**Visit note: survey drone for a machine maker's supplier**

The buyer supplies survey kits to a large maker of earth-moving machines. They need a folding inspection quadcopter with a lidar on a three-axis gimbal, to scan quarries, bridges and masts. Their customer reopens the price every year and expects 3% off. They want 20,000 aircraft a year at a factory cost under 2,000 dollars each, without lidar and camera.

What they asked for:

- Hover for 0.65 h on full batteries at 830 W average draw, with one sensor on board.
- Batteries of 52.8 V when full, to suit their depot chargers.
- 40 N from each rotor, for seconds, in gusts.
- Ready to fly with one sensor: 8.5 kg at most. A second sensor of 0.93 kg must also fit.
- At most 1 m between opposite rotor axes. Folded, without propellers and sensor, it goes into a 500 mm cube.
- Folding and battery changes by hand, without tools. It must not start with a battery unlocked.
- The sensor sees all round, and from level to straight down, while the aircraft leans 15 degrees.
- Position to 5 cm. It notices obstacles on all six sides.
- IP45, and starts at -20 °C.
- Survives a level landing on one side only, at twice its weight with both sensors.

Their sensor modules are fixed: a lidar of 450 g, about 73 x 59 x 63 mm and 9 W, and a mapping camera of 40 g and 3 W. Both run on 13.6 V with USB and a time pulse.

We mould, machine and assemble ourselves. Outside we can call on sheet metal, composites, casting, electronics, rubber, printing, forging, extrusion, foam and spring shops.

**Design reasoning**

### What the numbers ask for

With one sensor I budget 7.23 kg, or 17.7 N a rotor in hover. With two it is 8.16 kg and 20 N. Full thrust of 4 x 40 = 160 N is then twice the weight. The energy is 830 W x 0.65 h = 540 Wh. Landing flat on one skid puts 8.16 x 9.81 x 2 = 160 N on one leg.

### Layout

| Choice | Taken | Loses |
|---|---|---|
| Rotor | 533 mm | 457 mm: the same thrust takes 533/457 = 1.17 times the power, which cuts the hover time |
| Rotor position | Below the arms | Above: the front antennas rise 89 mm over the arm, 15 mm from the motor axis, in the blades' way |
| Arms | Hinged | Plug-off: supply, data and aerial contacts would be opened in the dirt at every job |
| Batteries | Two of 274 Wh | One of 548 Wh: one fault ends the flight. Either small pack must then carry the 18 A of hover: its 35 A fuse and 60 A contacts can, but for its cells that is 18 / 5.94 = 3 C, which their maker must confirm |
| Body | Moulded tub, closed by a screwed belly | Routed carbon plates: at 20 minutes a set, 6,700 machine hours a year |

The cost aim decides the last row. It also makes knuckle, sleeve, motor and motor seat the same on all four arms.

Opposite motors stand about 897 mm apart. Front and rear axes on one side are 594 mm apart, which leaves more than 60 mm between the tips.

### Rotors

Ideal hover power is 17.7 N x 5.7 m/s = 101 W a rotor, or 403 W in all, so the budget leaves half for losses and electronics. At 40 N it is 342 W. With a rotor efficiency of 0.65, taken for now, that makes 526 W / 440 rad/s = 1.2 N m. The motor gives 1.3 N m peak at 4,200 rpm, directly driven. Two 688 bearings carry the shaft. The rotor hangs on the shaft's head, not on a press fit.

The blades fold on steel sleeves. At the eye, 20 N at radius 186 gives 20 x 168 / 111 mm³ = 30 MPa, and the blade's pull, estimated at 740 N, adds 9 MPa. That is high for filled nylon in fatigue. The blades therefore lean 3 degrees toward their thrust, so that the pull works against the bending. Two pockets core the thick root.

### Arms that cross when folded

Folded, front and rear arms cross in plan. With upright pins the tubes would collide. The front pins lean 17 degrees, which lifts the front motors by 84 mm. The rear ones lean 4 degrees the other way, and where the arms cross, their axes are 57 mm apart in height.

Each arm is a 26 x 1 mm carbon tube. Where it leaves the knuckle it sees 40 N x 236 mm / 473 mm³ = 20 MPa. The pin sees 40 x 0.323 = 12.9 N m, so a sleeve turns over two lugs and wedges on a cone of the root. Disc springs of 660 N give about 1.6 N m of friction. An arm estimated at 0.48 kg needs at most 1.5 N m, even with the aircraft on its side. Both are estimates, too close to show that it stays put: arm and friction must be measured, and stronger springs fitted if they fall short.

### Body, batteries and legs

The frame is a tub 36 mm deep with 2.6 mm walls. Eighteen pillars take the belly cover and the sensor bracket, and close it into a box.

Twelve cells in series give 52.8 V full. A heater film warms each pack. The packs slide in on rails, and a quarter-turn latch holds both. A magnet in the latch faces a Hall switch, and the motors start only if it answers.

The legs are carbon tubes on hand-tightened collars. In a flat landing the strut sees 16.2 N m / 399 mm³ = 41 MPa.

### Sensor head

Three identical bought gimbal motors, each with bearings, encoder, driver and slip ring, turn pan, roll and tilt. The modules sit so that the head balances: 1 mm of offset of their 0.49 kg costs 0.005 N m of the 0.03 N m rated. Six silicone dampers carry a plate with two sockets.

### Materials and processes at 20,000 a year

| Pieces | Material | Process | What it asks |
|---|---|---|---|
| Frame, belly cover, sleeves, leg plugs, collars and tees, blades | PA6-GF30 | Injection moulding | Draft, even walls |
| Shells, covers, battery cases | PC-ABS, V0 for batteries | Injection moulding | Draft; slides for side windows |
| Antenna housings | Unfilled PC | Injection moulding | Taper toward the tip |
| Roots, knuckles, motor seats, bases, bells, hubs, leg sockets | 6061-T6 | Forging, then machining | Draft; stock on seats |
| Bracket, socket plate, pan arm, sensor shells | A380 | Die casting | Thin, even sections |
| Yoke; heat sink | 5052-H32; 6063-T6 | Stamping; extrusion | Bend radius; constant section |
| Hinge bushes | Phosphor bronze | Turning | One chucking |
| Seals; gaskets | EPDM or silicone; mostly foam | Moulding; die cutting | Flat joints |

Bought: tubes, cells, motor kits, gimbal motors, bearings, springs, ball plungers, cameras and screws.

### Wiring and sensing

At full thrust each arm draws 14 A through a 15 A fuse, so each pack gives 4 x 14 / 2 = 28 A through a 35 A fuse. Arm leads pass the hinge on the inside of the fold. Motors, aircraft and payloads have separate CAN buses. Each payload socket has its own 13.6 V supply.

Stereo pairs and infrared rangers face six ways. Two satellite antennas stand on the rear pods.

### Assembly and service

Motors and arms are built and tried on the bench. Roots and leg sockets go on the frame, then bay housing and boards. The arms are pinned and connected, and their housings closed. Top cover, nose and belly follow, then sensor mount, legs, propellers, batteries and gimbal. An arm comes off by its pin, once its leads are disconnected under the belly cover.

### Check

| Target | Verdict |
|---|---|
| 20,000 a year | To be tested on the line; every main piece has a volume process |
| 0.65 h at 830 W | Missed: 548 Wh / 830 W = 0.66 h, down to empty. With 15% kept for landing it is 0.56 h, and at the tallied 7.55 kg the rotors need about 7% more power, or 0.07 x 403 / 0.65 = 43 W: 548 / 873 = 0.63 h even down to empty. The packs need larger cells that also store more per kilogram: at 8.5 kg the rotors need 27% more power than budgeted, so 830 + 0.27 x 403 / 0.65 = 1,000 W and 1,000 x 0.65 / 0.85 = 765 Wh, and 217 Wh more in the present cells, of 98 g and 22.8 Wh, would take 0.93 kg of the 0.95 kg left, before larger cases. Whether such cells carry the current, also in the cold, must be checked, and the thrust margin shrinks |
| 52.8 V | Met: 12 x 4.4 V = 52.8 V |
| 40 N a rotor | To be tested; torque margin is under 10%, and below a rotor efficiency of 342 / (440 x 1.3) = 0.60 a stronger motor is needed |
| 8.5 kg | Met without the larger cells: 7.23 kg budgeted; a first tally of pieces gives about 7.55 kg. With them it must be tallied again |
| Second sensor, 0.93 kg | Met for mass, with a free socket and thrust of 1.9 to 2 times the weight, or 1.7 times if larger cells bring it to 8.5 + 0.93 = 9.43 kg. Missed for free panning: each pan arm sweeps 102 mm and the sockets are 152 mm apart. With both taken, the controller must keep the pan arms within 15 degrees of straight back and the roll within 30. A yoke's corner then reaches 66 x sin 15 + 55.4 x cos 15 = 71 mm toward the middle, which is 76 mm away, and the aircraft turns to look round. The model doesn't have this limit yet, and the buyer must say whether it will do; if not, the sockets must stand more than 2 x 102 = 204 mm apart |
| 1 m between axes | Met, 897 mm |
| 500 mm cube | Met, about 430 x 410 x 440 mm. Folded blades reach past the pods, so the case needs room for them |
| By hand; no start unlocked | Met: sleeves and latch need no tools; the switch blocks the motors |
| Sensor view | Angles met: pan ±320, tilt +30 to -120, roll ±45 degrees, where the lean asks for tilt +15 to -105 and roll ±15. Missed all round: the legs stand in part of the view to the sides and rear. At a 15 degree lean a level view can also meet the blades and every motor but the front left one: the rear left one, for instance, starts 202 - 88 = 114 mm above the tilt axis at a distance of 487 mm, or 13 degrees up. We ask the buyer whether a second pass with the aircraft turned may fill these gaps; if not, the sensor must hang lower, which takes longer legs, and these must move out of the view in flight and stay clear of the propellers; the room for that under the blades and in the 500 mm cube, and the weight of a leg drive, must still be checked |
| 5 cm; obstacles | To be tested |
| IP45 | To be tested. An open slot of 6 mm round the motor leads, which are about 2 mm thick, would leave 6 - 2 = 4 mm and admit a 1 mm wire, so the grommet in each pod's floor grips every lead in a 1.8 mm hole. A foam strip lies under the hood's foot. The sensor head's seams, its screws' heads and the seat of its tilt motor, round the plug's opening, get a bead of alkoxy silicone at assembly, which must be cut to open the head. Condensation stays inside pods and head: the boards there are varnished, and the cold test must show whether the sensor's windows fog |
| -20 °C | To be tested |
| Landing on one skid | To be tested. On one end of a skid the strut would see about 71 MPa, and at 9.43 kg 71 x 9.43 / 8.16 = 82 MPa |
| 2,000 dollars | Not costed, nor is the 3% off every year: both need a priced parts list before release. They are served by the moulded body, shared arm parts and identical gimbal motors |

Other weak spots: the blade root needs a spin and fatigue test, and its weld line lies just outside the eye. A blade that breaks there can hit someone, so this test must settle the eye's depth; a deeper eye adds weight and needs longer pivot sleeves. The model below has none of the changes still asked for here and in the table: blade root, cells, view and panning with two sensors all hold up its release, as does the priced parts list. The roll motor's bearings carry about 0.63 N m of overhang, which their supplier must confirm.

design.py (build123d, millimetres) builds the pieces and their assembly, and ends with product, the parts list, where each made piece names the folder of its shop programs. Its other words: bodies: what moves as one, the first standing still; joins: how the copies of a body hold; joints: a tree, each at 0 in the pose drawn; stops: copies that meet at the end of a range; followers: pushed along until they touch; order: each copy with the way it comes from, and how far; show: about six seconds of the product at work; yearly: how many are made in a year; spec: the ratings, loads, sizes and flows of such a product; drives: what moves each axis; tools: tool points with their payload; balances: it walks, flies, swims or balances; harnesses: wires and cables with their ends, holds and runs, cut to length. Part 1 of 5:

FILE: design.py
"""Folding inspection quadcopter, 895 mm, with a lidar on a three-axis gimbal. The nose points to -x."""
import math
from collections import namedtuple
from functools import cache

from build123d import *

DRAFT, FINE_DRAFT, FORGE_DRAFT, STOCK = 1, 0.6, 1.1, 1
SHUT_OFF = 3  # the lean of an edge along which a mould's halves meet
WALL, COVER_WALL, FRAME_WALL = 1.6, 1.4, 2.6
GLUE = 0.1
PCB, HEADER_HOLE = 1.6, 1
RING_PITCH = 1.5  # the threads of collars and lock rings
PITCH = {2: 0.4, 2.5: 0.45, 3: 0.5, 4: 0.7}

# Arms. root: the seat on the frame; pin, reach: from there to hinge pin and motor; way: the side that it folds to
Arm = namedtuple("Arm", "name root heading pin reach way fold skew")
FRONT = Arm("Front", (-108, 53), 121.3, 37, 360, -1, 117, 17)  # fold and skew
REAR = Arm("Rear", (118, 52), 55.6, 25, 317, 1, 105, -4)  # fold and skew
ARMS = [(FRONT, 1), (FRONT, -1), (REAR, -1), (REAR, 1)]
ARM_NAMES = ["front right", "front left", "rear left", "rear right"]
ARM_Z, CANT = 271, 3
TUBE_D, TUBE_WALL, TUBE_START, TUBE_END, BOND = 26, 1, 52, 26, 35
ROOT_D, ROOT_END, ROOT_FLOOR = 32, 34, 5
SPOT_FACE, SPOT_DEPTH, MOUTH_CHAMFER = 8, 0.5, 0.7  # the seats of the root screws, and the lead-in for the hinge springs
CHANNEL_BACK, CHANNEL_CHEEK, CHANNEL_R = 11.5, 9.7, 4.6  # at the pin
ROOT_SPIGOT, SPIGOT_LENGTH, ROOT_WAY, SEAL_BORE = 9.5, 2, 7.5, 5.2
ROOT_SCREWS = [(x, y) for x in (-7.3, 7.3) for y in (-5.5, 5.5)]
TONGUE_EDGE, TONGUE_CHEEK, TONGUE_GAP, TONGUE_TAIL, TONGUE_END = 10, 8.5, 4.5, 8.5, 37
PIN_D, BUSH_D, BUSH_FLANGE, BUSH_PRESS, BUSH_BORE, BUSH_PILOT = 5, 7, 12.6, 0.03, 5.03, (6.1, 1.3)
# Four disc springs, DIN 2093 A 12.5, press their rims on the bushes with 660 N: 1.6 N m of friction keeps a folded arm where it is put
DISC_D, DISC_BORE, DISC_THICK, DISC_FITTED = 12.5, 6.2, 0.7, 0.775
FACED_TONGUE, FACED_CHANNEL, FACED_REACH, FACING_R = 7.6, 10.7, 6.5, 5  # the milled cheeks that the bushes run between
WEDGE = [(ROOT_D / 2, ROOT_END - 6), (15.3, ROOT_END)]  # the cone on which the sleeve draws tight
# The sleeve slides over the knuckle's two lugs and turns; its cams draw it down the cone, with 20 degrees to spare before their stops, and a ball clicks into their flutes
LUG_D, LUG_Z, LUG_ARC, NECK_D, NECK_Z = 30.2, 46, 80, 26.8, 38
LOCK_TURN, CAM_ARC, CAM_SLOPE, CAM_BORE, CAM_FOOT, CLICK, CLICK_Z = 70, 90, 12, 27, NECK_Z + 1, 15, 42.8
STOP_ANGLE, STOP_WIDTH, SKIRT_RELIEF = 64, 2, (0.07, 0.6)  # the skirt clears the root, so that only the cone bears
KEY_D, KEY_Z, KEY_X, KEY_PLAY = 3, 55.5, -39.5, 0.05  # a pin in the knuckle and a screw in the seat clock each tube, and so set its motor's cant
PLUNGER_D, PLUNGER_LENGTH, BALL_D, BALL_STROKE, BALL_OUT = 5, 6, 4, 1, 0.8  # the detents of sleeves, latch and lock ring
SLEEVE_D, SLEEVE_START, SLEEVE_END, SLEEVE_TRAVEL, SLEEVE_RIBS = 40, 20, 58, 21, 12

# Pods: x outward, z up, from the point where motor axis and arm axis meet
SEAT_Z, FLOOR_Z, HOOD_TOP, HOOD_HALF, HOOD_START = -22, -18, 17, 17, -23
CLAMP_D, CLAMP_END, CLAMP_LUG, CLAMP_BORE, CLAMP_WAY, CLAMP_SLIT = 32, -48, 5, TUBE_D + 0.04, 18, (20.5, 2.5)
CLAMP_SCREWS, CLAMP_BAND, CROSS_SLIT = [(-34.5, 18), (-43.5, 18)], 0.8, 5  # the cross slit frees the jaws from the end wall
HOOD_SCREWS, HOOD_EAR, HOOD_EAR_WIDTH = [(8, -28), (8, 28)], 3.5, 11
HOOD_SQUEEZE, HOOD_LAP, LAP_LEAN = 0.4, 0.8, 2  # the hood's open end wedges down on the rim of the seat seal's flange
FRONT_TOWER = [(FLOOR_Z, 12, 20, 20), (21, 13.5, 16.5, 17), (30, 14.5, 11.5, 14), (89, 15, 8.5, 11)]  # z, x, half length, half width
REAR_TOWER = [(FLOOR_Z, 12, 20, 20), (28, 13, 17.5, 18)]
LENS_WIDTH, LENS_TOP, LENS_X = 13, 20, 33
LENS_BACK, GATE_LAND = LENS_X - 5.2, 5  # a flat for the gate, inside the tower
TOWER_SEAM, FLUTE, FLUTE_D = 0.5, (-12, 17.5, 0), 7
RTK_X, RTK_Z, RTK_D, RTK_HEIGHT, RTK_EARS, RTK_SKIRT, RTK_ROOF = 14, 28, 48, 42, 26, 11, 2
DRIVE_Z, AERIAL_X, AERIAL_WIDTH, AERIAL_PADS, HEADER_PIN = FLOOR_Z + 3, 18, 12, (-3.81, 3.81), (1.25, 4)
AERIAL_TOP, AERIAL_FEED = {"Front": 84, "Rear": 25}, {"Front": 62, "Rear": 35}
DRIVE_SCREWS, BRIDGE_X, DRIVE_PAD = [(-1, -11), (-1, 11)], 13, (7, 15.5)
PHASE_X, PHASE_PITCH, PHASE_SLOT, PHASE_BORE = 24, 4.8, (6, 15), 1.8  # the grommet's bores grip the leads

# Motors and propellers
MOTOR_D, SKIRT_Z, BELL_TOP, BELL_Z = 67, -32, -46, -51
STATOR_D, STATOR_BORE, STATOR_TOP, STATOR_HEIGHT, SLOTS, MAGNETS = 60, 20, -34, 9, 24, 22
RING_BORE, STATOR_TOOTH = 64.6, 3.2
SHAFT_D, BEARING_D, BEARING_WIDTH, BEARING_Z = 8, 16, 5, (-31, -44)  # bearing 688
SHAFT_TOP, SHAFT_LENGTH = -26.6, 28
SHAFT_HEAD, SHAFT_RELIEF = 9.5, (7.6, 0.9)  # the bell hangs on the head, which also centres the propeller's hub
MOTOR_BOLT_R, SPOKES = 16, 6
HUB_THICK, PIVOT, PIVOT_D, PIVOT_LENGTH, HUB_POST, HUB_POST_D, HUB_POST_DRAFT = 4, 18, 6, 10, 9.5, 7.4, 3
HUB_LINK, LINK_HOLE = (2 * PIVOT + 12, 11, 2, 5), 4.1  # ties the pivots' ends against the blades' pull
BLADE_ROOT, BLADE_NECK, NECK_CROWN = 8.4, 16, 0.3  # the shank's flanks are crowned, for draft
BLADE_EDGE, CAMBER = 0.9, 0.04
CONING = 3  # the blades lean toward their thrust, so that their own pull takes its bending off the pivots
Station = namedtuple("Station", "radius chord thickness angle rise land", defaults=[BLADE_EDGE])
BLADE_SHANK = Station(26, BLADE_NECK - 2 * NECK_CROWN, BLADE_ROOT, 0, 0, BLADE_ROOT)
BLADE = [BLADE_SHANK, Station(31, 15.6, BLADE_ROOT, 0, 0, 8.3), Station(38, 17.5, BLADE_ROOT, 2, 0, 7.8), Station(50, 25, BLADE_ROOT, 11, -1, 5.4),
         Station(68, 43, 6.4, 21, -3, 2), Station(92, 52, 4.3, 22, -4, 1.2), Station(130, 48, 3.2, 17, -3), Station(180, 39, 2.6, 12.7, -1),
         Station(225, 29, 2.0, 10, 1), Station(252, 20, 1.5, 9, 2), Station(266.5, 9, 1.1, 8.6, 2.5)]
# Two pockets in the underside core the root out to three ribs. Each: its roof's height at the start, the roof's fall outward, and its corners as (radius, y)
CORING_START, CORING_END, CORING_RIB, CORING_TWIST, CORING_DRAFT, CORING_R, CORING_CORNER = 24, 76, 3.8, 16, 2, 0.7, 3
BLADE_POCKETS = [(1.2, 1.5, [(CORING_START, CORING_RIB / 2), (CORING_END, CORING_RIB / 2), (CORING_END, 14), (66, 14), (39, 4.6), (CORING_START, 4)]),
                 (2.4, 4, [(CORING_START, -4), (39, -4.6), (52, -8), (CORING_END, -9), (CORING_END, -CORING_RIB / 2), (CORING_START, -CORING_RIB / 2)])]
ROTOR_HEADINGS, ROTOR_HANDS = (213, 46, 138, -35), (1, -1, 1, -1)

# Body: heights count from the deck
DECK_Z, FRAME_DEPTH, BELLY_DEPTH, BELLY_CHAMFER, GASKET_GAP = 290, 36, 45, 10, 1.6
NOSE_X, TAIL_X, BODY_HALF = -133, 134, 63
SEAM_X, BULKHEAD_X, SPINE_END, SPINE_HALF = -75, -40, 116, 9.5
ROOF_Z, TRAY_Z, EAVE_Z, CROWN_Z, CROWN_INSET = 85.3, 93, 112, 118, 10
TOP_PLAN = [(-100, 60.5), (111, 60.5), (125, 50)]
NOSE_LEAN, ROOF_SLOPE = 6, 2
BROW, BROW_RISE = ([(4, -37), (41, -9), (41, 17), (4, 22)], [(9, -2), (30, 2), (30, 11), (9, 14)]), 1.8  # the creased swelling round each front eye: foot and crest
WINDOW_D, BEZEL_D, RANGER_PITCH, CAMERA_LENGTH = 9, 15, 13, 9
STEREO_BASE, TAIL_BASE, NOSE_BASE, STEREO_WIDTH, STEREO_HOLES = 120, 80, 100, 16, 28
SIDE_EYE, TAIL_EYE, UP_EYE, DOWN_EYE = (-4, 47, 104), (111.5, 0, 104), (10, 22, 105.5), (17, 20, -32.5)
NOSE_EYE, NOSE_POD_X, NOSE_FACE_X, PILOT_Y, NOSE_RANGER_Y, NOSE_HOLES = (-104, 0, 92), -131, -140, 10, -19, 31
NOSE_LUG, NOSE_POST_X = (-133, 42, 33), -110
PORT, PORT_SIZE, USB_MOUTH = (-88, 60.3, 92), (18, 7), (8.4, 2.6)
USB_X, USB_PANEL, CAP_PLUG, TETHER_X, TETHER_D, TETHER_PULL = -2.5, (10.5, 4.5), 4, 6.6, 1.8, 8
VENT_X, VENT_COUNT, VENT_PITCH, VENT_SLANT = -47, 6, 12, 10.4
TOP_SCREWS = [(x, y) for x in (-30, 45, 100) for y in (-38, 38)]
ROOF_SCREWS, ROOF_SEAT = [(SEAM_X - 7, y) for _, y in TOP_SCREWS[:2]], CROWN_Z - 0.4  # they tie the nose's roof to the top cover, and keep its gasket squeezed
TIE_Z, TIE_RIB, TIE_BOSS = CROWN_Z - 3.2, (15, 1.2, 5.8), 5  # the top cover's two lugs pass under that gasket
BAY_SCREWS = [(-47, -44), (-47, 44), (20, 0), (100, 0)]
# The belly cover closes the frame into a box, and ties the legs together: it is screwed hard onto pillars that webs join to the walls
SIDE_PILLARS, TAIL_PILLAR, WEB, BELLY_WALL = [(-84, 48), (-60, 47.5), (-22.5, 47.5), (22.5, 47.5), (70, 41), (88, 48)], (119, 22), 2.2, 2
BELLY_SCREWS = [(x, side * y) for x, y in (*SIDE_PILLARS, TAIL_PILLAR) for side in (-1, 1)]
TOP_BEACON, NOSE_BEACON, LOW_BEACON, BEACON_D, BUTTON, BUTTON_D = (-49, -38), (-115, -32), (30, -22), 6, (85, 0), 12
GROMMETS, GROMMET_HOLE = [(-73, -36.5), (-73, 36.5)], 14  # the payload leads' plugs pass
GASKET, GASKET_EDGES = 2, [(0.2, 3), (3.4, 2)]  # from the frame's edge, corner radius
FOAM, FOAM_GAP, FOAM_WIDTH = 2, 1.35, 3  # the shells' gaskets
NOSE_TUCK = 1.2
DECK_WINDOW = (-65, 22, 84)  # x, length, width

# Boards in the body
POWER_SIZE, POWER_SHIFT, POWER_HOLES = (112, 84), -10, [(-48, -12), (-48, 12), (20, -37), (20, 37)]
RADIO_X, RADIO_SIZE, RADIO_HOLES = 83, (56, 56), [(x, y) for x in (-24, 24) for y in (-24, 24)]
BOARD_DROP = 8
STACK_X, STACK_Z, STANDOFF, STACK_HOLES = -98, 6, 20, [(x, y) for x in (-15, 15) for y in (-28, 28)]
FLIGHT_SIZE, VISION_SIZE, VISION_SHIFT = (40, 66), (52, 68), 4
MODULE_SIZE, SINK_SIZE, SINK_FOOT, SINK_BASE, FIN_HEIGHT, FAN_SIZE, FAN_PITCH = (24, 26, 3), (40, 32), 3.5, 3, 18, 30, 24
SINK_SCREWS = [(-17.5, 9), (17.5, -9)]
FAN_SCREWS = [(-FAN_PITCH / 2, -FAN_PITCH / 2), (FAN_PITCH / 2, FAN_PITCH / 2)]
IMU_X, IMU_SIZE, IMU_PAD, IMU_LIFT, IMU_WEIGHT = -108, 22, 8, 12, 6  # 27 g on four foam pads of 0.04 MPa ring at 28 Hz, well under the rotors' 47 to 140

# Sockets, in each board's own coordinates and numbered as listed
PACK_VOLTS, LOGIC_VOLTS = 52.8, 13.6
RAIL, USB, I2C = "+13V6", ["+5V", "USB_DM", "USB_DP", "GND"], ["+3V3", "SCL", "SDA", "GND"]
CAN, MOTOR_CAN, PAYLOAD_CAN = ([f"{bus}H", f"{bus}L"] for bus in ("CAN", "MOTOR_CAN", "PAYLOAD_CAN"))
FLIGHT_LINK, VISION_LINK = ["+12V", *MOTOR_CAN, *CAN, "GND"], [RAIL, *CAN, "KEY", "GND"]
LATCH_LINK = ["+3V3_HALL", "LATCHED", "GND"]
RADIO_LINK = [RAIL, *CAN, "PPS", "USB_L_DM", "USB_L_DP", "GND", "USB_R_DM", "USB_R_DP", "GND"]
HANDS = {"left": -1, "right": 1}
POWER_SOCKETS = {
    **{f"{hand} {what}": (x, -side * y) for what, x, y in (("pack", -60, 31), ("pack data", -60, 18), ("payload", -47, 25)) for hand, side in HANDS.items()},
    **{f"{name} {what}": (arm.way * x, -side * y) for what, x, y in (("power", 35, 35), ("bus", 30, 24)) for name, (arm, side) in zip(ARM_NAMES, ARMS)},
    "flight": (-60, 7), "vision": (-60, -6.5), "beacon": (20, 22), "radio": (24, 3)}
RADIO_SOCKETS = {"link": (-24, 0), **{f"{name} aerial": (arm.way * 24, -side * 9) for name, (arm, side) in zip(ARM_NAMES, ARMS)},
                 **{f"rear {hand} RTK": (24, -side * 16) for hand, side in HANDS.items()}, "bus": (-16, 16)}
FLIGHT_SOCKETS = {"link": (15, -7), "inertial": (15, 14), "latch": (15, -19)}
VISION_SOCKETS = {"link": (25.5, 7), "left eye": (25.5, -29), "tail eye": (25.5, -20.5), "radio": (25.5, -12), "low eye": (25.5, -3.8), "high eye": (25.5, 18), "right eye": (25.5, 29),
                  "nose eye": (-7, -20.5), "left port": (0, -29), "right port": (0, 29), "top beacon": (1, -20.5), "nose beacon": (-15, -20.5), "button": (8, 20.5), "fan": (-4, 20.5)}
DRIVE_SOCKETS = {"power": (-12, -10.5), "bus": (-15, 10), "motor": (PHASE_X, 0)}
GIMBAL_SOCKETS = {"link": (-7, 8.5), "lidar": (10, -3), "camera": (-8, -8.5)}
EYE_SOCKETS, INERTIAL_SOCKETS = {"link": (-19, 0)}, {"link": (7, 0)}

# Batteries: x rearward from the front face, z outward from the seam
PACK_AT, PACK_LENGTH, PACK_HALF, PACK_DEPTH, PACK_WALL = (-38, 50, 42.5), 158, 39.5, 38, 1.4
PACK_FLANK = [(0, 0), (0.4, 19.3), (73, 23.5), (73.1, 25.3), (86, 26), (144, 26), (157.6, 18), (158, 0)]
RIDGE_HALF, RIDGE_WIDTH, RIDGE_POINT, RIDGE_HEEL = 42.45, 2, 12, (7, 6.5)  # the heel is wider than the rails' mouth, so that a pack can't go in tail first
RAIL_X, RAIL_HEIGHT, RAIL_GAP, RAIL_FLARE = (-32, 94, 108), 2.7, RIDGE_WIDTH + 0.3, 3
CELL, CELL_X, CELL_Z, CELLS, CELL_TAB = (137, 5.7, 53), 18, -10, 12, 19
CELL_PAD, PACK_BOARD, PACK_VENT = (130, 48, 4, 3), (74, 52), (14, 0)  # two foam pads leave the cells a tenth of their thickness to swell
CONTACT, CONTACT_GAP, CONTACT_GUARD = (10, 16, 24), 1.6, (8.5, 6, 20)  # the guards stand out further than the blades
NOTCH_DEPTH, NOTCH_WIDTH, NOTCH_SQUEEZE = CONTACT[2] + CONTACT_GAP, 22, 0.25  # the socket's seal wedges into the case's notch
FLANGE_Y, FLANGE_Z = (-CONTACT[1] / 2 - 3, CONTACT[1] / 2 + 3), (-CONTACT[2] - 2, 1)
PLUG_FOAM, PLUG_GAP = 3.2, 1.4  # a gasket round the plug's flange, between bulkhead and pack, keeps the blades dry through the latch's play
CONTACT_BLADES, BLADE_LENGTHS = (-8, -3, 0, 3, 8), (7.5, 5, 5, 5, 6.5)  # minus meets first, then plus, then clock, data and key
PACK_PINS = [(x, side * (PACK_HALF + 0.7)) for x in (20, PACK_LENGTH - 14) for side in (-1, 1)]
GRILLE, LOUVRES, LOUVRE_PITCH = (71, 71, 1.8), 13, 5.3
LATCH_X, LATCH_LENGTH, LATCH_WIDTH, LATCH_PEG, PEG_WIDTH, PEG_ARC = 120.3, 62, 20, 5.2, 2.4, 120
LATCH_HUB, LATCH_CLICK, SHOULDER = 23, 8.8, 6  # two sprung balls hold it shut or open with about 0.25 N m
# A Hall switch in the latch's seat faces a magnet in the shut latch; the motors start only if it answers
HALL_R, HALL_ANGLE, HALL_D, HALL_LENGTH, MAGNET_D, MAGNET_THICK = 5.8, 135, 3, 8, 2, 1

# Legs
SKID_Y, SKID_Z, SKID_D, SKID_LENGTH, FOOT_LENGTH = 191, 13, 18, 320, 24
SPLAY, STRUT_D, LEG_LENGTH, STRUT_START = 24.7, 24, 245, 12
LEG_THREAD, LEG_NOSE, PLUG_FLANGE, PLUG_LENGTH = 30, 14, 3, 27
PLUG_RIM, GATE_FLAT = 14, 0.8  # a flat on the flange keeps the gate's stub off the collar
LEG_BORE, LEG_BORE_DEPTH, LEG_HOLLOW, LEG_KEY, LEG_KEY_TAPER = 24.8, 12, 44, 3.5, 7
LEG_FLANGE, LEG_SCREWS = (58, 34, 3), [(x, y) for x in (-22.5, 22.5) for y in (-10, 9)]

# Gimbal mount
DAMPERS = [((-185, 77, 193), (-1, 0)), ((-80, 108, 198), (0, 1)), ((-56, 80, 201), (1, 0))]  # lower eye, and the way it leans
DAMPER_LEAN, DAMPER_LENGTH, DAMPER_NECK, TRUSS, TRUSS_BAR = 30, 20, 7, 3, 5.6
BRACKET_SCREWS = [(x, y) for x in (-118, -94) for y in (-21, 21)]
PLATE_Z, SOCKET_X, SOCKET_Y = 206, -128, 76
SOCKET_THREAD, SOCKET_NOSE, SOCKET_BORE, SOCKET_EARS = 32, 12, 26, 21.5
NOSE_THREAD, RING_THREAD = (1, 9.5), (8, 0.25)  # the ring has a turn to spare when it meets the head's flange
HEAD_HEIGHT, HEAD_REACH = 5, 10  # turned wrongly, the spigot stops on the key before the ring reaches its thread
SOCKET_KEY, KEY_TAPER, RING_CLICK, RING_NOTCHES = 3, 3, 20.3, 16

# Gimbal
SERVO_D, SERVO_LENGTH, SERVO_STATOR, SERVO_BOLT_R, SERVO_HOLE, PILOT_HOLE = 33, 18, 8, 8.5, 2.9, 5
SERVO_WAY, STRAP_WAY, WAY_R = (14, 5.6), (15, 6.4), 2  # the windows for a servo's plug, bare and with a grommet
SHEET, SHEET_R, STRAP, CAP_D, COVER_WIDTH = 3, 5, 22, 37, 26
PAN_KNEE, PAN_REACH, PAN_SLOPE, PAN_DROP = 39, 87, 41, 81.5  # along the inner face of the pan arm
PAN_RIB, PAN_RIB_TIP, PAN_RIB_ENDS, PAN_RAMP = 10, 1.6, (14.5, 3.6), 41  # two ribs make the arm a channel, on which the sensor sags 0.15
YOKE_HALF, YOKE_REACH, YOKE_COVER = 40, 71, 15
TILT = 30
# The tilt pin gets its bearing 685 on the bench; the two pass the yoke's hole together, and the pin's flange is screwed on under the cover
TILT_BORE, TILT_BEARING_D, TILT_BEARING_WIDTH, TILT_PRESS, TILT_SHOULDER = 5, 11, 5, 0.005, 6.4  # a k5 seat
TILT_HOLE, TILT_PLAY, TILT_FLANGE, TILT_LEAD_IN, TILT_SCREWS = 12, 0.05, (22, 2), 0.4, [(-8.5, 0), (8.5, 0)]
SENSOR_FRONT, SENSOR_BACK, SENSOR_TOP, SENSOR_BOTTOM, SENSOR_HALF, SENSOR_SEAM, BEZEL_DEPTH, BEZEL_FACE = -31, 47, 47, -49, 38, -28, 8, 2.4
SENSOR_WALL, SENSOR_WAIST, SENSOR_PANEL = 1.5, -20, 2  # the seams round the camera's bay
# The lidar lies so that the head balances on the tilt and roll axes; its foot passes 9 W through a pad to the shell
LIDAR_PLAN, LIDAR_SIDES, LIDAR_SCREWS = ((-21, 38), (-21, 24)), (-9, 27), [(-17, 20), (31, 18), (31, -10)]
LIDAR_FOOT, LIDAR_PAD = (17, 2), (14, 40, 1)
MAPPER_SCREWS, MAPPER_AT, MAPPER_SIDE, PILLAR_FLOOR = [(-22, -29), (-8, -37)], (-33, -10), -21, 2
MAPPER_HOOD, FINDER_AT = (30, 24), (-39, 25)
GIMBAL_BOARD, GIMBAL_BOARD_AT, GIMBAL_BOARD_HOLES = (44, 25), (21, -33.5, -26), [(-19, 9), (19, -9)]
PANE, PANE_Y = (62, 56, 1), 15


def tan(angle):
    return math.tan(math.radians(angle))


def sin(angle):
    return math.sin(math.radians(angle))


def cos(angle):
    return math.cos(math.radians(angle))


def usb_pair(name):
    return [f"{name}_DM", f"{name}_DP"]


def usb_branch(name):
    """The nets of one of the vision board's sockets."""
    name = name.upper().replace(" ", "_")
    return [f"+5V_{name}", *usb_pair(name), "GND"]


def payload_link(hand=""):
    return [RAIL + hand, RAIL + hand, *PAYLOAD_CAN, f"PPS{hand}", *usb_pair(f"USB{hand}"), "GND", "GND"]


def unit_link(name):
    return [f"{RAIL}_{name.upper()}", *usb_pair(name.upper()), "PPS", "GND"]


def die_draft(depth, inside=True):
    """The draft of a die casting's face of that depth."""
    return round((10 if inside else 5) / math.sqrt(abs(depth)), 1)


def facing(origin, z, x=None):
    return Plane(origin, x_dir=x, z_dir=z).location


def spot(place, x=0, y=0, z=0):
    return [round(v, 4) for v in (place * Pos(x, y, z)).position]


def way(place, x=0, y=0, z=1):
    return [round(v, 6) for v in (place * Pos(x, y, z)).position - place.position]


def circle(radius, count, start=45):
    return [(radius * cos(start + k * 360 / count), radius * sin(start + k * 360 / count)) for k in range(count)]


def each(places, *inner):
    return [place * at for place in places for at in inner]


def level(points, z, turn=Location()):
    return [Pos(x, y, z) * turn for x, y in points]


# Where the links stand
FLIP, ALONG_X, ALONG_Y = Rot(180, 0, 0), Rot(0, 90, 0), Rot(-90, 0, 0)
SIDES = (-1, 1)
BODY = Pos(0, 0, DECK_Z)
ARM_SEATS = [Pos(arm.root[0], side * arm.root[1], ARM_Z) * Rot(0, 0, side * arm.heading) for arm, side in ARMS]
HINGES = [seat * facing((arm.pin, 0, 0), (1, 0, 0), (0, side * arm.way * cos(arm.skew), sin(arm.skew))) for seat, (arm, side) in zip(ARM_SEATS, ARMS)]
ROOT_FACES = [hinge * Pos(0, 0, -arm.pin) for hinge, (arm, _) in zip(HINGES, ARMS)]
PODS = [seat * Pos(arm.reach, 0, 0) * Rot(-side * arm.way * CANT, 0, 0) for seat, (arm, side) in zip(ARM_SEATS, ARMS)]
ROTOR_TURNS = [heading - side * arm.heading for heading, (arm, side) in zip(ROTOR_HEADINGS, ARMS)]
ROTORS = [pod * Rot(0, 0, turn) for pod, turn in zip(PODS, ROTOR_TURNS)]
PIVOTS = [Rot(0, 0, turn) * Pos(PIVOT, 0, BELL_Z - HUB_THICK) for turn in (0, 180)]
BLADE_SEATS = each(PIVOTS, Pos(0, 0, -1 - BLADE_ROOT / 2))
RTK = Pos(RTK_X, 0, RTK_Z)
ROOT_SEAL, SEAT_SEAL = Pos(0, 0, -4.85) * FLIP, Pos(HOOD_START - 0.3, 0, 0) * ALONG_X
AERIAL = facing((AERIAL_X, 0, DRIVE_Z + PCB), (1, 0, 0), (0, 1, 0))
HALF_TURNS = [Rot(0, 0, 180), Location()]
LEGS = each(HALF_TURNS, Pos(0, SKID_Y, SKID_Z) * Rot(SPLAY, 0, 0))
LEG_MOUTHS = each(LEGS, Pos(0, 0, LEG_LENGTH))
FLANKS = each(HALF_TURNS, facing((0, BODY_HALF - FRAME_DEPTH / 2 * tan(DRAFT), DECK_Z - FRAME_DEPTH / 2), (0, cos(DRAFT), sin(DRAFT)), (-1, 0, 0)))
SOCKET_FLANK = LEG_MOUTHS[1].inverse() * FLANKS[1]
PACKS = [BODY * facing((PACK_AT[0], side * PACK_AT[1], PACK_AT[2]), (0, side, 0), (1, 0, 0)) for side in SIDES]
GRILLE_SEAT = facing(((PACK_FLANK[1][0] + PACK_FLANK[2][0]) / 2, 0, (PACK_FLANK[1][1] + PACK_FLANK[2][1]) / 2),
                     (PACK_FLANK[1][1] - PACK_FLANK[2][1], 0, PACK_FLANK[2][0] - PACK_FLANK[1][0]), (0, 1, 0)) * Rot(0, 0, -90)
LATCH = facing((LATCH_X, 0, PACK_AT[2]), (1, 0, 0), (0, 1, 0))
LATCH_DETENTS = level(circle(LATCH_CLICK, 2, 90), -0.1)
HALL_SEAT = Pos(HALL_R * cos(HALL_ANGLE), HALL_R * sin(HALL_ANGLE))
HALL = LATCH * HALL_SEAT * Pos(0, 0, -HALL_LENGTH - GLUE)
SIDE_EYES = [facing((SIDE_EYE[0], side * SIDE_EYE[1], SIDE_EYE[2]), (0, side, 0), (1, 0, 0)) for side in SIDES]
TAIL = facing(TAIL_EYE, (1, 0, 0), (0, 1, 0))
FLAT_EYES = [Pos(UP_EYE), Pos(DOWN_EYE) * FLIP]
NOSE = facing(NOSE_EYE, (-1, 0, 0), (0, 1, 0))
PORTS = [facing((PORT[0], side * PORT[1], PORT[2]), (-sin(2), side * cos(2), 0), (cos(2), side * sin(2), 0)) for side in SIDES]
BEACONS = [Pos(*TOP_BEACON, CROWN_Z), Pos(*LOW_BEACON, -BELLY_DEPTH) * FLIP, Pos(SEAM_X, 0, CROWN_Z) * Rot(0, -ROOF_SLOPE, 0) * Pos(NOSE_BEACON[0] - SEAM_X, NOSE_BEACON[1])]
VENT_FILTERS = [facing((VENT_X - 0.8, side * 53.2, 43), (-sin(VENT_SLANT), -side * cos(VENT_SLANT), sin(FINE_DRAFT)), (cos(VENT_SLANT), -side * sin(VENT_SLANT), 0)) for side in SIDES]
POWER = Pos(0, 0, -BOARD_DROP) * FLIP
RADIO = Pos(RADIO_X, 0, -BOARD_DROP) * FLIP
IMU = Pos(IMU_X, 0, -FRAME_WALL) * FLIP
FLIGHT = Pos(STACK_X, 0, STACK_Z)
VISION = FLIGHT * Pos(0, 0, PCB + STANDOFF)
SINK = VISION * Pos(0, 0, PCB)
FAN = SINK * Pos(0, 0, SINK_FOOT + SINK_BASE + FIN_HEIGHT)
LOW_EYES = [facing((x, side * y, z), (dx * sin(DAMPER_LEAN), side * dy * sin(DAMPER_LEAN), cos(DAMPER_LEAN))) for side in (1, -1) for (x, y, z), (dx, dy) in DAMPERS]
HIGH_EYES = each(LOW_EYES, Pos(0, 0, DAMPER_LENGTH))
SOCKETS = [Pos(SOCKET_X, side * SOCKET_Y, PLATE_Z + TRUSS / 2 - SOCKET_NOSE) for side in SIDES]
RING_DETENTS = [at * Pos(0, -side * RING_CLICK, RING_THREAD[0] + 0.2) * FLIP for at, side in zip(SOCKETS, SIDES)]
PAN_MOTOR = SOCKETS[0] * Pos(0, 0, -HEAD_HEIGHT) * FLIP
PAN_ARM = SOCKETS[0] * Pos(0, 0, -HEAD_HEIGHT - SERVO_LENGTH - SHEET)
ROLL_SEAT = facing((PAN_REACH, 0, -PAN_DROP), (-1, 0, 0), (0, 1, 0))
ROLL_MOTOR = PAN_ARM * ROLL_SEAT
YOKE = PAN_ARM * Pos(PAN_REACH - SERVO_LENGTH - SHEET - YOKE_REACH, 0, -PAN_DROP)
YOKE_CHEEKS = [facing((0, side * YOKE_HALF, 0), (0, side, 0), (1, 0, 0)) for side in SIDES]
SENSOR = YOKE * Rot(0, -TILT, 0) * Plane.XZ.location
TILT_MOTOR = YOKE * YOKE_CHEEKS[1] * Pos(0, 0, -SERVO_LENGTH)
BEZEL = SENSOR * facing((SENSOR_FRONT, 0, 0), (-cos(FINE_DRAFT), 0, sin(FINE_DRAFT)), (sin(FINE_DRAFT), 0, cos(FINE_DRAFT)))
SERVO_BOLTS, MOTOR_BOLTS, RTK_SCREWS = circle(SERVO_BOLT_R, 4), circle(MOTOR_BOLT_R, 4), circle(RTK_EARS, 4)


def eye_row(place, base, reach):
    """The outer faces of the windows before a stereo pair and its ranger."""
    return [place * Pos(x, 0, reach) for x in (-base / 2, base / 2, -RANGER_PITCH / 2, RANGER_PITCH / 2)]


WALL_WINDOWS = [eye_row(SIDE_EYES[0], STEREO_BASE, 14.5), eye_row(SIDE_EYES[1], STEREO_BASE, 14.5), eye_row(TAIL, TAIL_BASE, 14.5)]
ROOF_WINDOWS, BELLY_WINDOWS = (eye_row(place, STEREO_BASE, 13.5) for place in FLAT_EYES)
NOSE_WINDOWS = [*(NOSE * Pos(side * NOSE_BASE / 2, 0, NOSE_EYE[0] - NOSE_POD_X) for side in SIDES),
                *(NOSE * Pos(NOSE_RANGER_Y, side * RANGER_PITCH / 2, NOSE_EYE[0] - NOSE_FACE_X) for side in SIDES)]
PILOT_WINDOW = NOSE * Pos(PILOT_Y, 0, NOSE_EYE[0] - NOSE_FACE_X)
MAPPER_WINDOW, FINDER_WINDOW = Pos(*MAPPER_AT[::-1], BEZEL_DEPTH), Pos(*FINDER_AT[::-1], BEZEL_DEPTH)


# Features
class Boss(BasePartObject):
    """A round boss that narrows by its draft; a negative height hangs down."""

    def __init__(self, d, height, draft=DRAFT, mode=Mode.ADD):
        plane = Plane((0, 0, 0), x_dir=(1, 0, 0), z_dir=(0, 0, height))
        tip = d / 2 - abs(height) * tan(draft)
        super().__init__(Solid.make_cone(d / 2, tip, abs(height), plane) if draft else Solid.make_cylinder(d / 2, abs(height), plane), mode=mode)


class Rod(Boss):
    def __init__(self, d, height, mode=Mode.ADD):
        super().__init__(d, height, 0, mode)


class Bore(Boss):
    def __init__(self, d, height):
        super().__init__(d, height, 0, Mode.SUBTRACT)


class Rib(BasePartObject):
    """A block that narrows by its draft; a negative height hangs down."""

    def __init__(self, length, width, height, r=0, draft=DRAFT, mode=Mode.ADD):
        face = outline(corners(-length / 2, length / 2, -width / 2, width / 2), r)
        solid = Solid.extrude(face, (0, 0, abs(height)))
        if draft:
            solid = solid.draft(solid.faces().sort_by(Axis.Z)[1:-1], Plane.XY, draft)
        super().__init__(solid if height > 0 else solid.rotate(Axis.X, 180), mode=mode)


class Block(BasePartObject):
    def __init__(self, x, y, z, mode=Mode.ADD):
        super().__init__(Solid.make_box(x[1] - x[0], y[1] - y[0], z[1] - z[0], Plane((x[0], y[0], z[0]))), mode=mode)


class Turned(BasePartObject):
    """A profile of (radius, z) revolved about z."""

    def __init__(self, *profile, mode=Mode.ADD):
        super().__init__(Solid.revolve(Face(Wire.make_polygon([(r, 0, z) for r, z in profile])), 360, Axis.Z), mode=mode)


class Sector(BasePartObject):
    """A profile of (radius, z) revolved through an arc that has its middle on x."""

    def __init__(self, arc, *profile, mode=Mode.ADD):
        super().__init__(Solid.revolve(Face(Wire.make_polygon([(r, 0, z) for r, z in profile])), arc, Axis.Z).rotate(Axis.Z, -arc / 2), mode=mode)


class Lofted(BasePartObject):
    def __init__(self, *faces, mode=Mode.ADD):
        super().__init__(Solid.make_loft([face.outer_wire() for face in faces], ruled=True), mode=mode)


class Prism(BasePartObject):
    """An outline on a plane, extruded to both sides of it."""

    def __init__(self, plane, points, half, r=0, mode=Mode.ADD):
        super().__init__(Solid.extrude(plane.offset(-half) * outline(points, r), plane.z_dir * 2 * half), mode=mode)


def corners(x0, x1, y0, y1):
    return [(x0, y0), (x1, y0), (x1, y1), (x0, y1)]


def both_sides(half):
    """The whole anticlockwise plan, from its right half listed nose to tail."""
    return [(x, -y) for x, y in half] + half[::-1]


def outline(points, r=0, z=0):
    face = Face(Wire.make_polygon([(x, y, z) for x, y in points]))
    return face.fillet_2d(r, face.vertices()) if r else face


def inset(points, by):
    """An anticlockwise polygon with every side moved inward."""
    moved = []
    for before, here, after in zip(points[-1:] + points, points, points[1:] + points[:1]):
        a, b = ((Vector(q) - Vector(p)).normalized().rotate(Axis.Z, 90) for p, q in ((before, here), (here, after)))
        moved.append(tuple(Vector(here) + (a + b) * (by / (1 + a.dot(b))))[:2])
    return moved


def edges_at(shape, *heights):
    """The edges that lie level at these heights."""
    return [edge for edge in shape.edges() for z in heights if all(abs((edge @ t).Z - z) < 0.001 for t in (0, 0.5, 1))]


def upright_corners(shape):
    """The long upright edges where two faces meet in an inside corner."""
    normals = {}
    for face in shape.faces():
        for edge in face.edges().filter_by(lambda edge: edge.length > 3 and abs((edge % 0.5).Z) > 0.9):
            normals.setdefault(edge, []).append(face.normal_at(edge @ 0.5))
    steps = {edge: (pair[0] - pair[-1]) / 10 for edge, pair in normals.items()}
    return [edge for edge, step in steps.items() if step.length > 0.05 and shape.is_inside(edge @ 0.5 + step)]


# A machined hole runs down the z axis of its place. kind: plain, ream, sink, tap (through) or blind (tapped)
Drilled = namedtuple("Drilled", "place d depth kind", defaults=["plain"])
COUNTERSINK, TAP_RUN_OUT = 6.8, 3  # ISO 10642 M3; pitches drilled past a blind thread
PLUNGER_SEAT = PLUNGER_D - 0.02


def drill(holes):
    for hole in holes:
        with Locations(hole.place):
            Bore(hole.d, -hole.depth)
            if hole.kind == "sink":
                Boss(COUNTERSINK, -COUNTERSINK / 2 + 1, 45, Mode.SUBTRACT)
            if hole.kind == "point":
                Turned((0, -hole.depth), (hole.d / 2, -hole.depth), (0, -hole.depth - hole.d / 2 / tan(59)), mode=Mode.SUBTRACT)
            if hole.kind == "blind":
                core, floor = (hole.d - PITCH[hole.d]) / 2, -hole.depth - TAP_RUN_OUT * PITCH[hole.d]
                Turned((0, 0), (core, 0), (core, floor), (0, floor - core / tan(59)), mode=Mode.SUBTRACT)


def bezels(row, depth):
    """Raised rims round a stereo pair's windows, and a pad round its ranger's."""
    with Locations(*each(row[:2], Pos(0, 0, -depth))):
        Boss(BEZEL_D + 0.6, depth, 15)
    with Locations(row[2] * Pos(RANGER_PITCH / 2, 0, -depth)):
        Rib(RANGER_PITCH + 13, 13, depth, 6, 5)


def windows(places, depth, d=WINDOW_D):
    with Locations(*places):
        Bore(d + 2 * GLUE, -1.3)
        Boss(d - 1.4, -depth, mode=Mode.SUBTRACT)


# Body
def frame_plan(stock=0):
    """An octagon whose corner faces stand square to the arms."""
    half = []
    for arm, end in ((FRONT, NOSE_X), (REAR, TAIL_X)):
        c, s = cos(arm.heading), sin(arm.heading)
        reach = arm.root[0] * c + arm.root[1] * s + stock
        half += sorted([(end, (reach - end * c) / s), ((reach - BODY_HALF * s) / c, BODY_HALF)])
    return both_sides(half)


FACET_STOCK, PAD, PILLAR_D = 0.8, 5, 8
NOSE_POSTS = [facing((NOSE_POST_X, side * NOSE_LUG[1], NOSE_LUG[2]), (-1, 0, 0)) for side in SIDES]
INSERT_D, INSERT_LENGTH = {2.5: 3.5, 3: 4, 4: 5}, 5
ROOT_INSERTS = each([BODY.inverse()], *each(ROOT_FACES, *level(ROOT_SCREWS, 0)))
WALL_INSERTS = each([BODY.inverse()], *each(FLANKS, *level(LEG_SCREWS, 0))) + NOSE_POSTS
PILLAR_INSERTS = level(BELLY_SCREWS + BRACKET_SCREWS, BELLY_WALL - BELLY_DEPTH, FLIP)
BOARD_INSERTS = [place * Pos(hole) for place, holes in ((POWER, POWER_HOLES), (RADIO, RADIO_HOLES), (FLIGHT, STACK_HOLES)) for hole in holes]
FRAME_HOLES = [*(Drilled(BODY.inverse() * face, ROOT_SPIGOT, 7) for face in ROOT_FACES), *(Drilled(at, INSERT_D[4], 7) for at in ROOT_INSERTS),
               *(Drilled(at * Pos(0, 0, 0.2), INSERT_D[3], 7, "point") for at in WALL_INSERTS)]


def frame_body(wall=0, stock=FACET_STOCK):
    plan = inset(frame_plan(stock), wall)
    with BuildPart() as body:
        extrude(outline(plan, 3, -FRAME_DEPTH), FRAME_DEPTH - wall, taper=DRAFT)
    return body.part


SILL = Plane((SEAM_X + 1, 0, 0), x_dir=(cos(FINE_DRAFT), 0, -sin(FINE_DRAFT)), z_dir=(sin(FINE_DRAFT), 0, cos(FINE_DRAFT)))  # follows the nose's draft


def nose_plan(lean, tuck):
    flank = [(x, PORT[1] - tuck + (x - PORT[0]) * tan(2)) for x in (-96 - lean / 2, BULKHEAD_X)]
    return both_sides([(NOSE_X + 1 - lean, 36), *flank])


def battery_rails(root, tip, fence):
    """Two grooves with flared mouths; a fence as wide as given shuts the way beside each."""
    start, throat, mouth = RAIL_X
    wide = RAIL_GAP + RAIL_FLARE
    for side in SIDES:
        for hand in SIDES:
            plan = [(start, RAIL_GAP), (throat, RAIL_GAP), (mouth, wide), (mouth, wide + fence), (mouth - 2, wide + fence), (mouth - 2, wide + 1.6), (throat, RAIL_GAP + 2), (start, RAIL_GAP + 2)]
            plan = [(x, side * PACK_AT[1] + hand * y) for x, y in plan][::hand]
            Lofted(outline(plan, 0, root), outline(inset(plan, abs(tip - root) * tan(DRAFT)), 0, tip))


def frame_webs():
    fore, aft = BRACKET_SCREWS[1], BRACKET_SCREWS[3]
    webs = [*(((x, y), (x, BODY_HALF - 2)) for x, y in SIDE_PILLARS), (fore, (NOSE_X + 2, fore[1])), (fore, (-117.5, 44.5)), (fore, aft), (TAIL_PILLAR, (TAIL_X - 2, TAIL_PILLAR[1])), (TAIL_PILLAR, (127, 43))]
    for ends in webs:
        for side in SIDES:
            a, b = (Vector(x, side * y, -1) for x, y in ends)
            with Locations(facing((a + b) / 2, (0, 0, 1), b - a)):
                Rib((b - a).length, WEB + 0.2, 2 - FRAME_DEPTH, 0, FINE_DRAFT)

@cache
def frame_moulding():
    with BuildPart() as frame:
        add(frame_body())
        add(frame_body(FRAME_WALL, 0), mode=Mode.SUBTRACT)
        with Locations(*[BODY.inverse() * seat * Pos(-PAD / 2 - 0.5, 0, DECK_Z - ARM_Z - 1) for seat in ARM_SEATS]):
            Rib(PAD - 1, 27, 3 - FRAME_DEPTH)
        with Locations(*[(x, side * (BODY_HALF - 3.3), -1) for x in (LEG_SCREWS[0][0], LEG_SCREWS[-1][0]) for side in SIDES]):
            Rib(9, 4.6, 3 - FRAME_DEPTH)
        with Locations(*level(BELLY_SCREWS + BRACKET_SCREWS, -1)):
            Boss(PILLAR_D, 1 + BELLY_WALL - BELLY_DEPTH, FINE_DRAFT)
        frame_webs()
        fillet(upright_corners(frame.solid()) + edges_at(frame, -FRAME_WALL), FRAME_WALL / 2)
        with Locations(*[(x, 0, -1) for x in (LEG_SCREWS[0][0], LEG_SCREWS[-1][0])]):
            Rib(WEB, 2 * SIDE_PILLARS[2][1], -4)
        with Locations(*level(POWER_HOLES, -1), *each([Pos(RADIO_X, 0)], *level(RADIO_HOLES, -1))):
            Boss(6.6, 1 - BOARD_DROP, 2)
        with Locations(*each([Pos(STACK_X, 0)], *level(STACK_HOLES, 0))):
            Boss(6.6, STACK_Z, 2)
        add(Solid.extrude(outline(nose_plan(0, NOSE_TUCK), 4), (0, 0, 1)).split(SILL, Keep.BOTTOM))
        battery_rails(0, RAIL_HEIGHT, 3)
        with Locations(*BOARD_INSERTS):
            Bore(INSERT_D[2.5], -INSERT_LENGTH - 0.6)
        with Locations(*each(PILLAR_INSERTS, Pos(0, 0, -INSERT_LENGTH))):
            Bore(INSERT_D[3], INSERT_LENGTH)
            Boss(INSERT_D[3] + 0.2, -BELLY_DEPTH, -FINE_DRAFT, Mode.SUBTRACT)
        with Locations(*[(NOSE_POST_X + 3 - (NOSE_LUG[2] - 2) * tan(FINE_DRAFT), side * NOSE_LUG[1] - side, 0) for side in SIDES]):
            Rib(6, 9, NOSE_LUG[2] + 4, 2, FINE_DRAFT)
        with Locations(*[(38, side * 18, 0) for side in SIDES]):
            Rib(140, 2, 3.3)
        with Locations((DECK_WINDOW[0], 0, 0)):
            Rib(*DECK_WINDOW[1:], -FRAME_WALL, 3, 0, Mode.SUBTRACT)
        with Locations(*BAY_SCREWS):
            Bore(3.4, -FRAME_WALL)
    return frame.part


def make_core_frame():
    with BuildPart() as frame:
        add(frame_moulding())
        with Locations(*[BODY.inverse() * seat for seat in ARM_SEATS]):
            Block((0, 3), (-40, 40), (-20, 22), Mode.SUBTRACT)
        drill(FRAME_HOLES)
    return frame.part


def make_belly_gasket():
    with BuildPart() as gasket:
        for (by, r), mode in zip(GASKET_EDGES, (Mode.ADD, Mode.SUBTRACT)):
            extrude(outline(inset(frame_plan(), by), r), GASKET, mode=mode)
    return gasket.part


def belly_body(wall=0):
    plan, rim = frame_plan(), -FRAME_DEPTH - GASKET_GAP
    with BuildPart() as body:
        Lofted(outline(inset(plan, BELLY_CHAMFER + wall / 3), 3, wall - BELLY_DEPTH), outline(inset(plan, 1.7 * wall + 0.1), 3, rim - 1.5), outline(inset(plan, 1.7 * wall), 3, rim))
    return body.part


def stereo_posts(place, floor):
    with Locations(*[place * Pos(side * STEREO_HOLES, 0, max(PCB * math.copysign(1, floor), 0)) for side in SIDES]):
        Boss(5, floor, -DRAFT)
        Bore(1.8, math.copysign(6, floor))


def make_belly_cover():
    with BuildPart() as cover:
        add(belly_body())
        bezels(BELLY_WINDOWS, 1.5)
        add(belly_body(BELLY_WALL), mode=Mode.SUBTRACT)
        with Locations(*each(PILLAR_INSERTS, FLIP)):  # a cup takes each pillar's shear
            Boss(PILLAR_D + 2.4, 2, 5)
            Boss(PILLAR_D - 2 * (BELLY_DEPTH - BELLY_WALL - 1) * tan(FINE_DRAFT) + 0.1, 2, -5, Mode.SUBTRACT)
        stereo_posts(FLAT_EYES[1], 10)
        windows(BELLY_WINDOWS, 3.5)
        for places, d in ((BELLY_SCREWS + BRACKET_SCREWS, 3.4), (GROMMETS, GROMMET_HOLE), ([LOW_BEACON], BEACON_D + 2 * GLUE)):
            with Locations(*level(places, -BELLY_DEPTH)):
                Bore(d, BELLY_WALL)
    return cover.part


BAY_PLAN = both_sides([(-85, 61.3), (BULKHEAD_X, 53), (BULKHEAD_X, SPINE_HALF), (SPINE_END, SPINE_HALF)])
SEAM = Plane((SEAM_X, 0, TRAY_Z), x_dir=(0, 1, 0), z_dir=(cos(FINE_DRAFT), 0, sin(FINE_DRAFT)))


def bay_body(wall=0):
    """The T of front compartment and spine, under the tray that roofs the batteries."""
    top = both_sides(TOP_PLAN)
    with BuildPart() as body:
        Lofted(outline(inset(BAY_PLAN, wall), 2, wall + FOAM_GAP), outline(inset(BAY_PLAN, wall - (TRAY_Z - wall) * tan(FINE_DRAFT)), 2, TRAY_Z))
        Lofted(outline(inset(top, 5 + wall / 2), 4, ROOF_Z + wall), outline(inset(top, 1.2 * wall + 0.05), 4, TRAY_Z - 1), outline(inset(top, 1.2 * wall), 4, TRAY_Z))
        if wall:
            fillet(edges_at(body, FOAM_GAP + wall, ROOF_Z + wall), wall / 2)
        else:  # where the tray meets spine and bulkhead, behind the batteries
            fillet([edge for edge in body.edges(Select.NEW) if edge in edges_at(body, ROOF_Z)], WALL / 2)
    return body.part


def make_bay_housing():
    floor = ROOF_Z + 1
    with BuildPart() as bay:
        add(bay_body())
        with Locations(LATCH):
            Boss(18.5, -5, -DRAFT)
            Rib(9, 2 * LATCH_CLICK + 9, -5, 4, -DRAFT)
        battery_rails(TRAY_Z - 1.5, ROOF_Z - RAIL_HEIGHT, 3)
        with BuildSketch(Plane(LATCH)):
            SlotArc(Edge.make_circle(LATCH_PEG, start_angle=-PEG_ARC / 2, end_angle=PEG_ARC / 2), PEG_WIDTH)
        extrude(amount=2)
        add(bay_body(WALL), mode=Mode.SUBTRACT)
        split(bisect_by=SEAM)
        Block((-80, -53), (-50, 50), (0, WALL + FOAM_GAP), Mode.SUBTRACT)
        with Locations(*BAY_SCREWS):
            Boss(6.5, 10)
            Bore(2.3, 10)
        with Locations(*level(TOP_SCREWS, CROWN_Z - WALL)):
            Boss(5, floor + WALL - CROWN_Z, -FINE_DRAFT)
            Bore(1.8, -6)
        stereo_posts(FLAT_EYES[0], floor - UP_EYE[2])
        for x, y, turn in [*((SIDE_EYE[0] + a * STEREO_HOLES, b * (SIDE_EYE[1] + PCB / 2), 0) for a in SIDES for b in SIDES), *((TAIL_EYE[0] + PCB / 2, a * STEREO_HOLES, 90) for a in SIDES)]:
            with Locations(Pos(x, y, SIDE_EYE[2] - STEREO_WIDTH / 2) * Rot(0, 0, turn)):
                with Locations((0, 0, floor - SIDE_EYE[2] + STEREO_WIDTH / 2)):
                    Rib(2.4, 6, 12.5)
                Block((-2, 2), (-PCB / 2 - 0.05, PCB / 2 + 0.05), (0, 4), Mode.SUBTRACT)
        with Locations(*[facing((VENT_X, side * 58, 13 + k * VENT_PITCH), (0, -side, 0), (1, 0, 0)) for side in SIDES for k in range(VENT_COUNT)]):
            Rib(7, VENT_PITCH - 2, 7, 1, mode=Mode.SUBTRACT)
        with Locations(*[BODY.inverse() * pack for pack in PACKS]):
            Block((-5, 0), (-CONTACT[1] / 2 - GLUE, CONTACT[1] / 2 + GLUE), (-CONTACT[2] - GLUE, GLUE), Mode.SUBTRACT)
        with Locations(LATCH):
            Bore(5, -7)  # heat-set insert M4
            with Locations(*each(LATCH_DETENTS, Pos(0, 0, 0.1))):
                Bore(PLUNGER_D + GLUE, -PLUNGER_LENGTH - 0.1)  # bonded: a press fit would craze the plastic
            with Locations(HALL_SEAT):
                Bore(HALL_D + GLUE, -HALL_LENGTH)
    return bay.part


def nose_roof(wall):
    return Plane((SEAM_X, 0, CROWN_Z - wall), z_dir=(sin(ROOF_SLOPE), 0, -cos(ROOF_SLOPE)))


def top_body(wall=0):
    plan = inset(both_sides(TOP_PLAN), wall)
    with BuildPart() as body:
        Lofted(outline(plan, 4, TRAY_Z + FOAM_GAP), outline(inset(plan, 0.35), 4, EAVE_Z - wall / 2), outline(inset(plan, CROWN_INSET - wall / 2), 4, CROWN_Z - wall))
        if wall:
            fillet(edges_at(body, EAVE_Z - wall / 2, CROWN_Z - wall), wall / 2)
    return body.part


def roof_tie(x, y):
    length, thick, depth = TIE_RIB
    with BuildPart() as tie:
        with Locations((x + length / 2, y, CROWN_Z - WALL)):
            Rib(length, thick, TIE_Z - depth - CROWN_Z + WALL, 0, FINE_DRAFT)
        Block((x, SEAM_X), (y - thick, y + thick), (TIE_Z, CROWN_Z), Mode.SUBTRACT)
        with Locations((x, y, TIE_Z)):
            Boss(TIE_BOSS, CROWN_Z - TIE_Z, FINE_DRAFT)
            Boss(TIE_BOSS, -depth, FINE_DRAFT)
        split(bisect_by=nose_roof(WALL))
        with Locations((x, y, CROWN_Z - WALL)):
            Bore(1.8, -6)
    return tie.part


def make_top_cover():
    with BuildPart() as cover:
        add(top_body())
        for row in (*WALL_WINDOWS, ROOF_WINDOWS):
            bezels(row, 2)
        add(top_body(WALL), mode=Mode.SUBTRACT)
        split(bisect_by=SEAM)
        add([roof_tie(*at) for at in ROOF_SCREWS])
        for row in (*WALL_WINDOWS, ROOF_WINDOWS):
            windows(row, 4)
        for places, d in ((TOP_SCREWS, 2.5), ([TOP_BEACON], BEACON_D + 2 * GLUE), ([BUTTON], BUTTON_D + 2 * GLUE)):
            with Locations(*level(places, CROWN_Z)):
                Bore(d, -WALL)
    return cover.part


def nose_body(wall=0):
    def plan(z, tuck=0):
        return inset(nose_plan(NOSE_LEAN * z / EAVE_Z, tuck), wall)

    with BuildPart() as body:
        Lofted(outline(plan(0, NOSE_TUCK), 4, -wall), outline(plan(ROOF_Z), 4, ROOF_Z), outline(plan(EAVE_Z), 4, EAVE_Z - wall / 2),
               outline(inset(plan(EAVE_Z), CROWN_INSET + 3), 4, CROWN_Z + 2 - wall / 2))
        if wall:
            fillet(edges_at(body, EAVE_Z - wall / 2), wall / 2)
        split(bisect_by=nose_roof(wall))
        split(bisect_by=SILL.offset(FOAM_GAP - wall / 2))
        front, back, chin = Vector(*plan(ROOF_Z)[0], ROOF_Z), Vector(*plan(ROOF_Z)[1], ROOF_Z), Vector(*plan(0)[0], 0)
        cheek = Plane(front, x_dir=back - front, z_dir=(back - front).cross(front - chin))
        brow = [cheek * outline(inset(points, wall), 0, z) for points, z in zip(BROW, (-0.5, BROW_RISE))]
        Lofted(*brow)
        Lofted(*[face.mirror(Plane.XZ) for face in brow])
        with Locations(*each(NOSE_WINDOWS[:2], Pos(0, 0, -1.5 * wall))):
            Boss(17.5 - 2 * wall, -32 - 3 * wall, -DRAFT)
        if wall:
            with Locations(*each(NOSE_POSTS, Pos(0, 0, 0.04))):
                Boss(11.2, 30, -FINE_DRAFT, Mode.SUBTRACT)
    return body.part


def make_nose_shell():
    with BuildPart() as nose:
        add(nose_body())
        with Locations(PILOT_WINDOW):
            Boss(25, -4.5, -20)
        with Locations(NOSE_WINDOWS[2] * Pos(0, RANGER_PITCH / 2, -4.5)):
            Rib(15, RANGER_PITCH + 15, 4.5, 7, 10)
        add(nose_body(WALL), mode=Mode.SUBTRACT)
        split(bisect_by=SEAM.offset(-FOAM_GAP), keep=Keep.BOTTOM)
        with Locations(*each(NOSE_POSTS, Pos(0, 0, 0.04))):
            Boss(11, NOSE_POST_X - NOSE_LUG[0])
            Bore(3.4, 3)
            with Locations((0, 0, 2)):
                Boss(6.4, NOSE_POST_X - NOSE_LUG[0], -FINE_DRAFT, Mode.SUBTRACT)
        with Locations(*[NOSE * Pos(side * NOSE_HOLES, 0, PCB) for side in SIDES]):
            Boss(5, 30.4, -FINE_DRAFT)
            Bore(1.8, 6)
        windows(NOSE_WINDOWS, 6)
        windows([PILOT_WINDOW], 6, 17)
        with Locations(*each(PORTS, Pos(0, 0, 1))):
            with Locations((USB_X, 0)):
                Rib(USB_PANEL[0] + 0.5, USB_PANEL[1] + 0.5, -3.5, 2, 3, Mode.SUBTRACT)
            with Locations((TETHER_X, 0)):
                Bore(TETHER_D, -3.5)
        with Locations((BEACONS[2] * Pos(0, 0, 1)).position):
            Bore(BEACON_D + 4 * GLUE, -4)
        with Locations(*level(ROOF_SCREWS, ROOF_SEAT)):
            Bore(TIE_BOSS, WALL)
            Bore(2.5, -WALL)
    return nose.part


def make_shell_gasket(plan, r, ends):
    """A strip inside a shell's rim, as far as the plane ends."""
    with BuildPart() as gasket:
        extrude(outline(plan, r), FOAM)
        extrude(outline(inset(plan, FOAM_WIDTH), 2), FOAM, mode=Mode.SUBTRACT)
        split(bisect_by=ends)
    return gasket.part


NOSE_RIM = [(y, z - TRAY_Z) for y, z in ((59.4, -10), (60.7, ROOF_Z), (60.7, EAVE_Z), (51, CROWN_Z))]
SHELL_GASKETS = {"top": (both_sides(TOP_PLAN), 4, Plane.YZ.offset(SEAM_X)), "bay": (BAY_PLAN, 2, Plane.YZ.offset(SILL.origin.X)),
                 "nose": (NOSE_RIM + [(-y, z) for y, z in NOSE_RIM[::-1]], 2, Plane.ZX.offset(-TRAY_Z)),
                 "sill": ([(x - SILL.origin.X, y) for x, y in nose_plan(0, NOSE_TUCK)], 4, Plane.ZY.offset(FOAM_GAP))}


def make_top_gasket():
    return make_shell_gasket(*SHELL_GASKETS["top"])


def make_bay_gasket():
    return make_shell_gasket(*SHELL_GASKETS["bay"])


def make_nose_gasket():
    return make_shell_gasket(*SHELL_GASKETS["nose"])


def make_sill_gasket():
    return make_shell_gasket(*SHELL_GASKETS["sill"])


def make_port_cap():
    """It pulls out as far as the barb on its tether, and swings aside."""
    r, barb = TETHER_D / 2, -WALL - TETHER_PULL
    with BuildPart() as cap:
        Rib(*PORT_SIZE, 1.6, 3.2, 10)
        with Locations((-PORT_SIZE[0] / 2, 0, 1)):
            Rib(5, 4.4, 1, 1.5, 10)  # for a fingernail
        with Locations((USB_X, 0)):
            Rib(*USB_MOUTH, -CAP_PLUG, 1.2, 1)
            with Locations((0, 0, -1.2), (0, 0, -2.8)):
                Rib(USB_MOUTH[0] + 0.5, USB_MOUTH[1] + 0.5, -0.9, 1.4, 12)
        with Locations((TETHER_X, 0)):
            Turned((0, 0), (r, 0), (r, barb), (r + 0.55, barb), (r - 0.2, barb - 2.5), (0, barb - 2.5))
    return cap.part


def make_battery_latch():
    with BuildPart() as latch:
        Rib(LATCH_LENGTH, LATCH_WIDTH - 6, 3.5, 6)
        Boss(LATCH_HUB, SHOULDER - 0.6)
        with Locations(*[(side * 20, 0, 3) for side in SIDES]):
            Rib(18, 4, 10, 1.6, 3)
        with BuildSketch():
            SlotArc(Edge.make_circle(LATCH_PEG, start_angle=-PEG_ARC / 2 - 89, end_angle=PEG_ARC / 2 - 1), PEG_WIDTH + 0.3)
        extrude(amount=2.4, mode=Mode.SUBTRACT)
        Boss(5.3, SHOULDER, FINE_DRAFT, Mode.SUBTRACT)
        with Locations(*each([Location(), Rot(0, 0, 90)], *LATCH_DETENTS)), Locations((0, 0, BALL_OUT - BALL_D / 2)):
            Sphere(BALL_D / 2 + 0.01, mode=Mode.SUBTRACT)
        with Locations(HALL_SEAT):
            Boss(MAGNET_D + 2 * GLUE, MAGNET_THICK + GLUE, mode=Mode.SUBTRACT)
    return latch.part
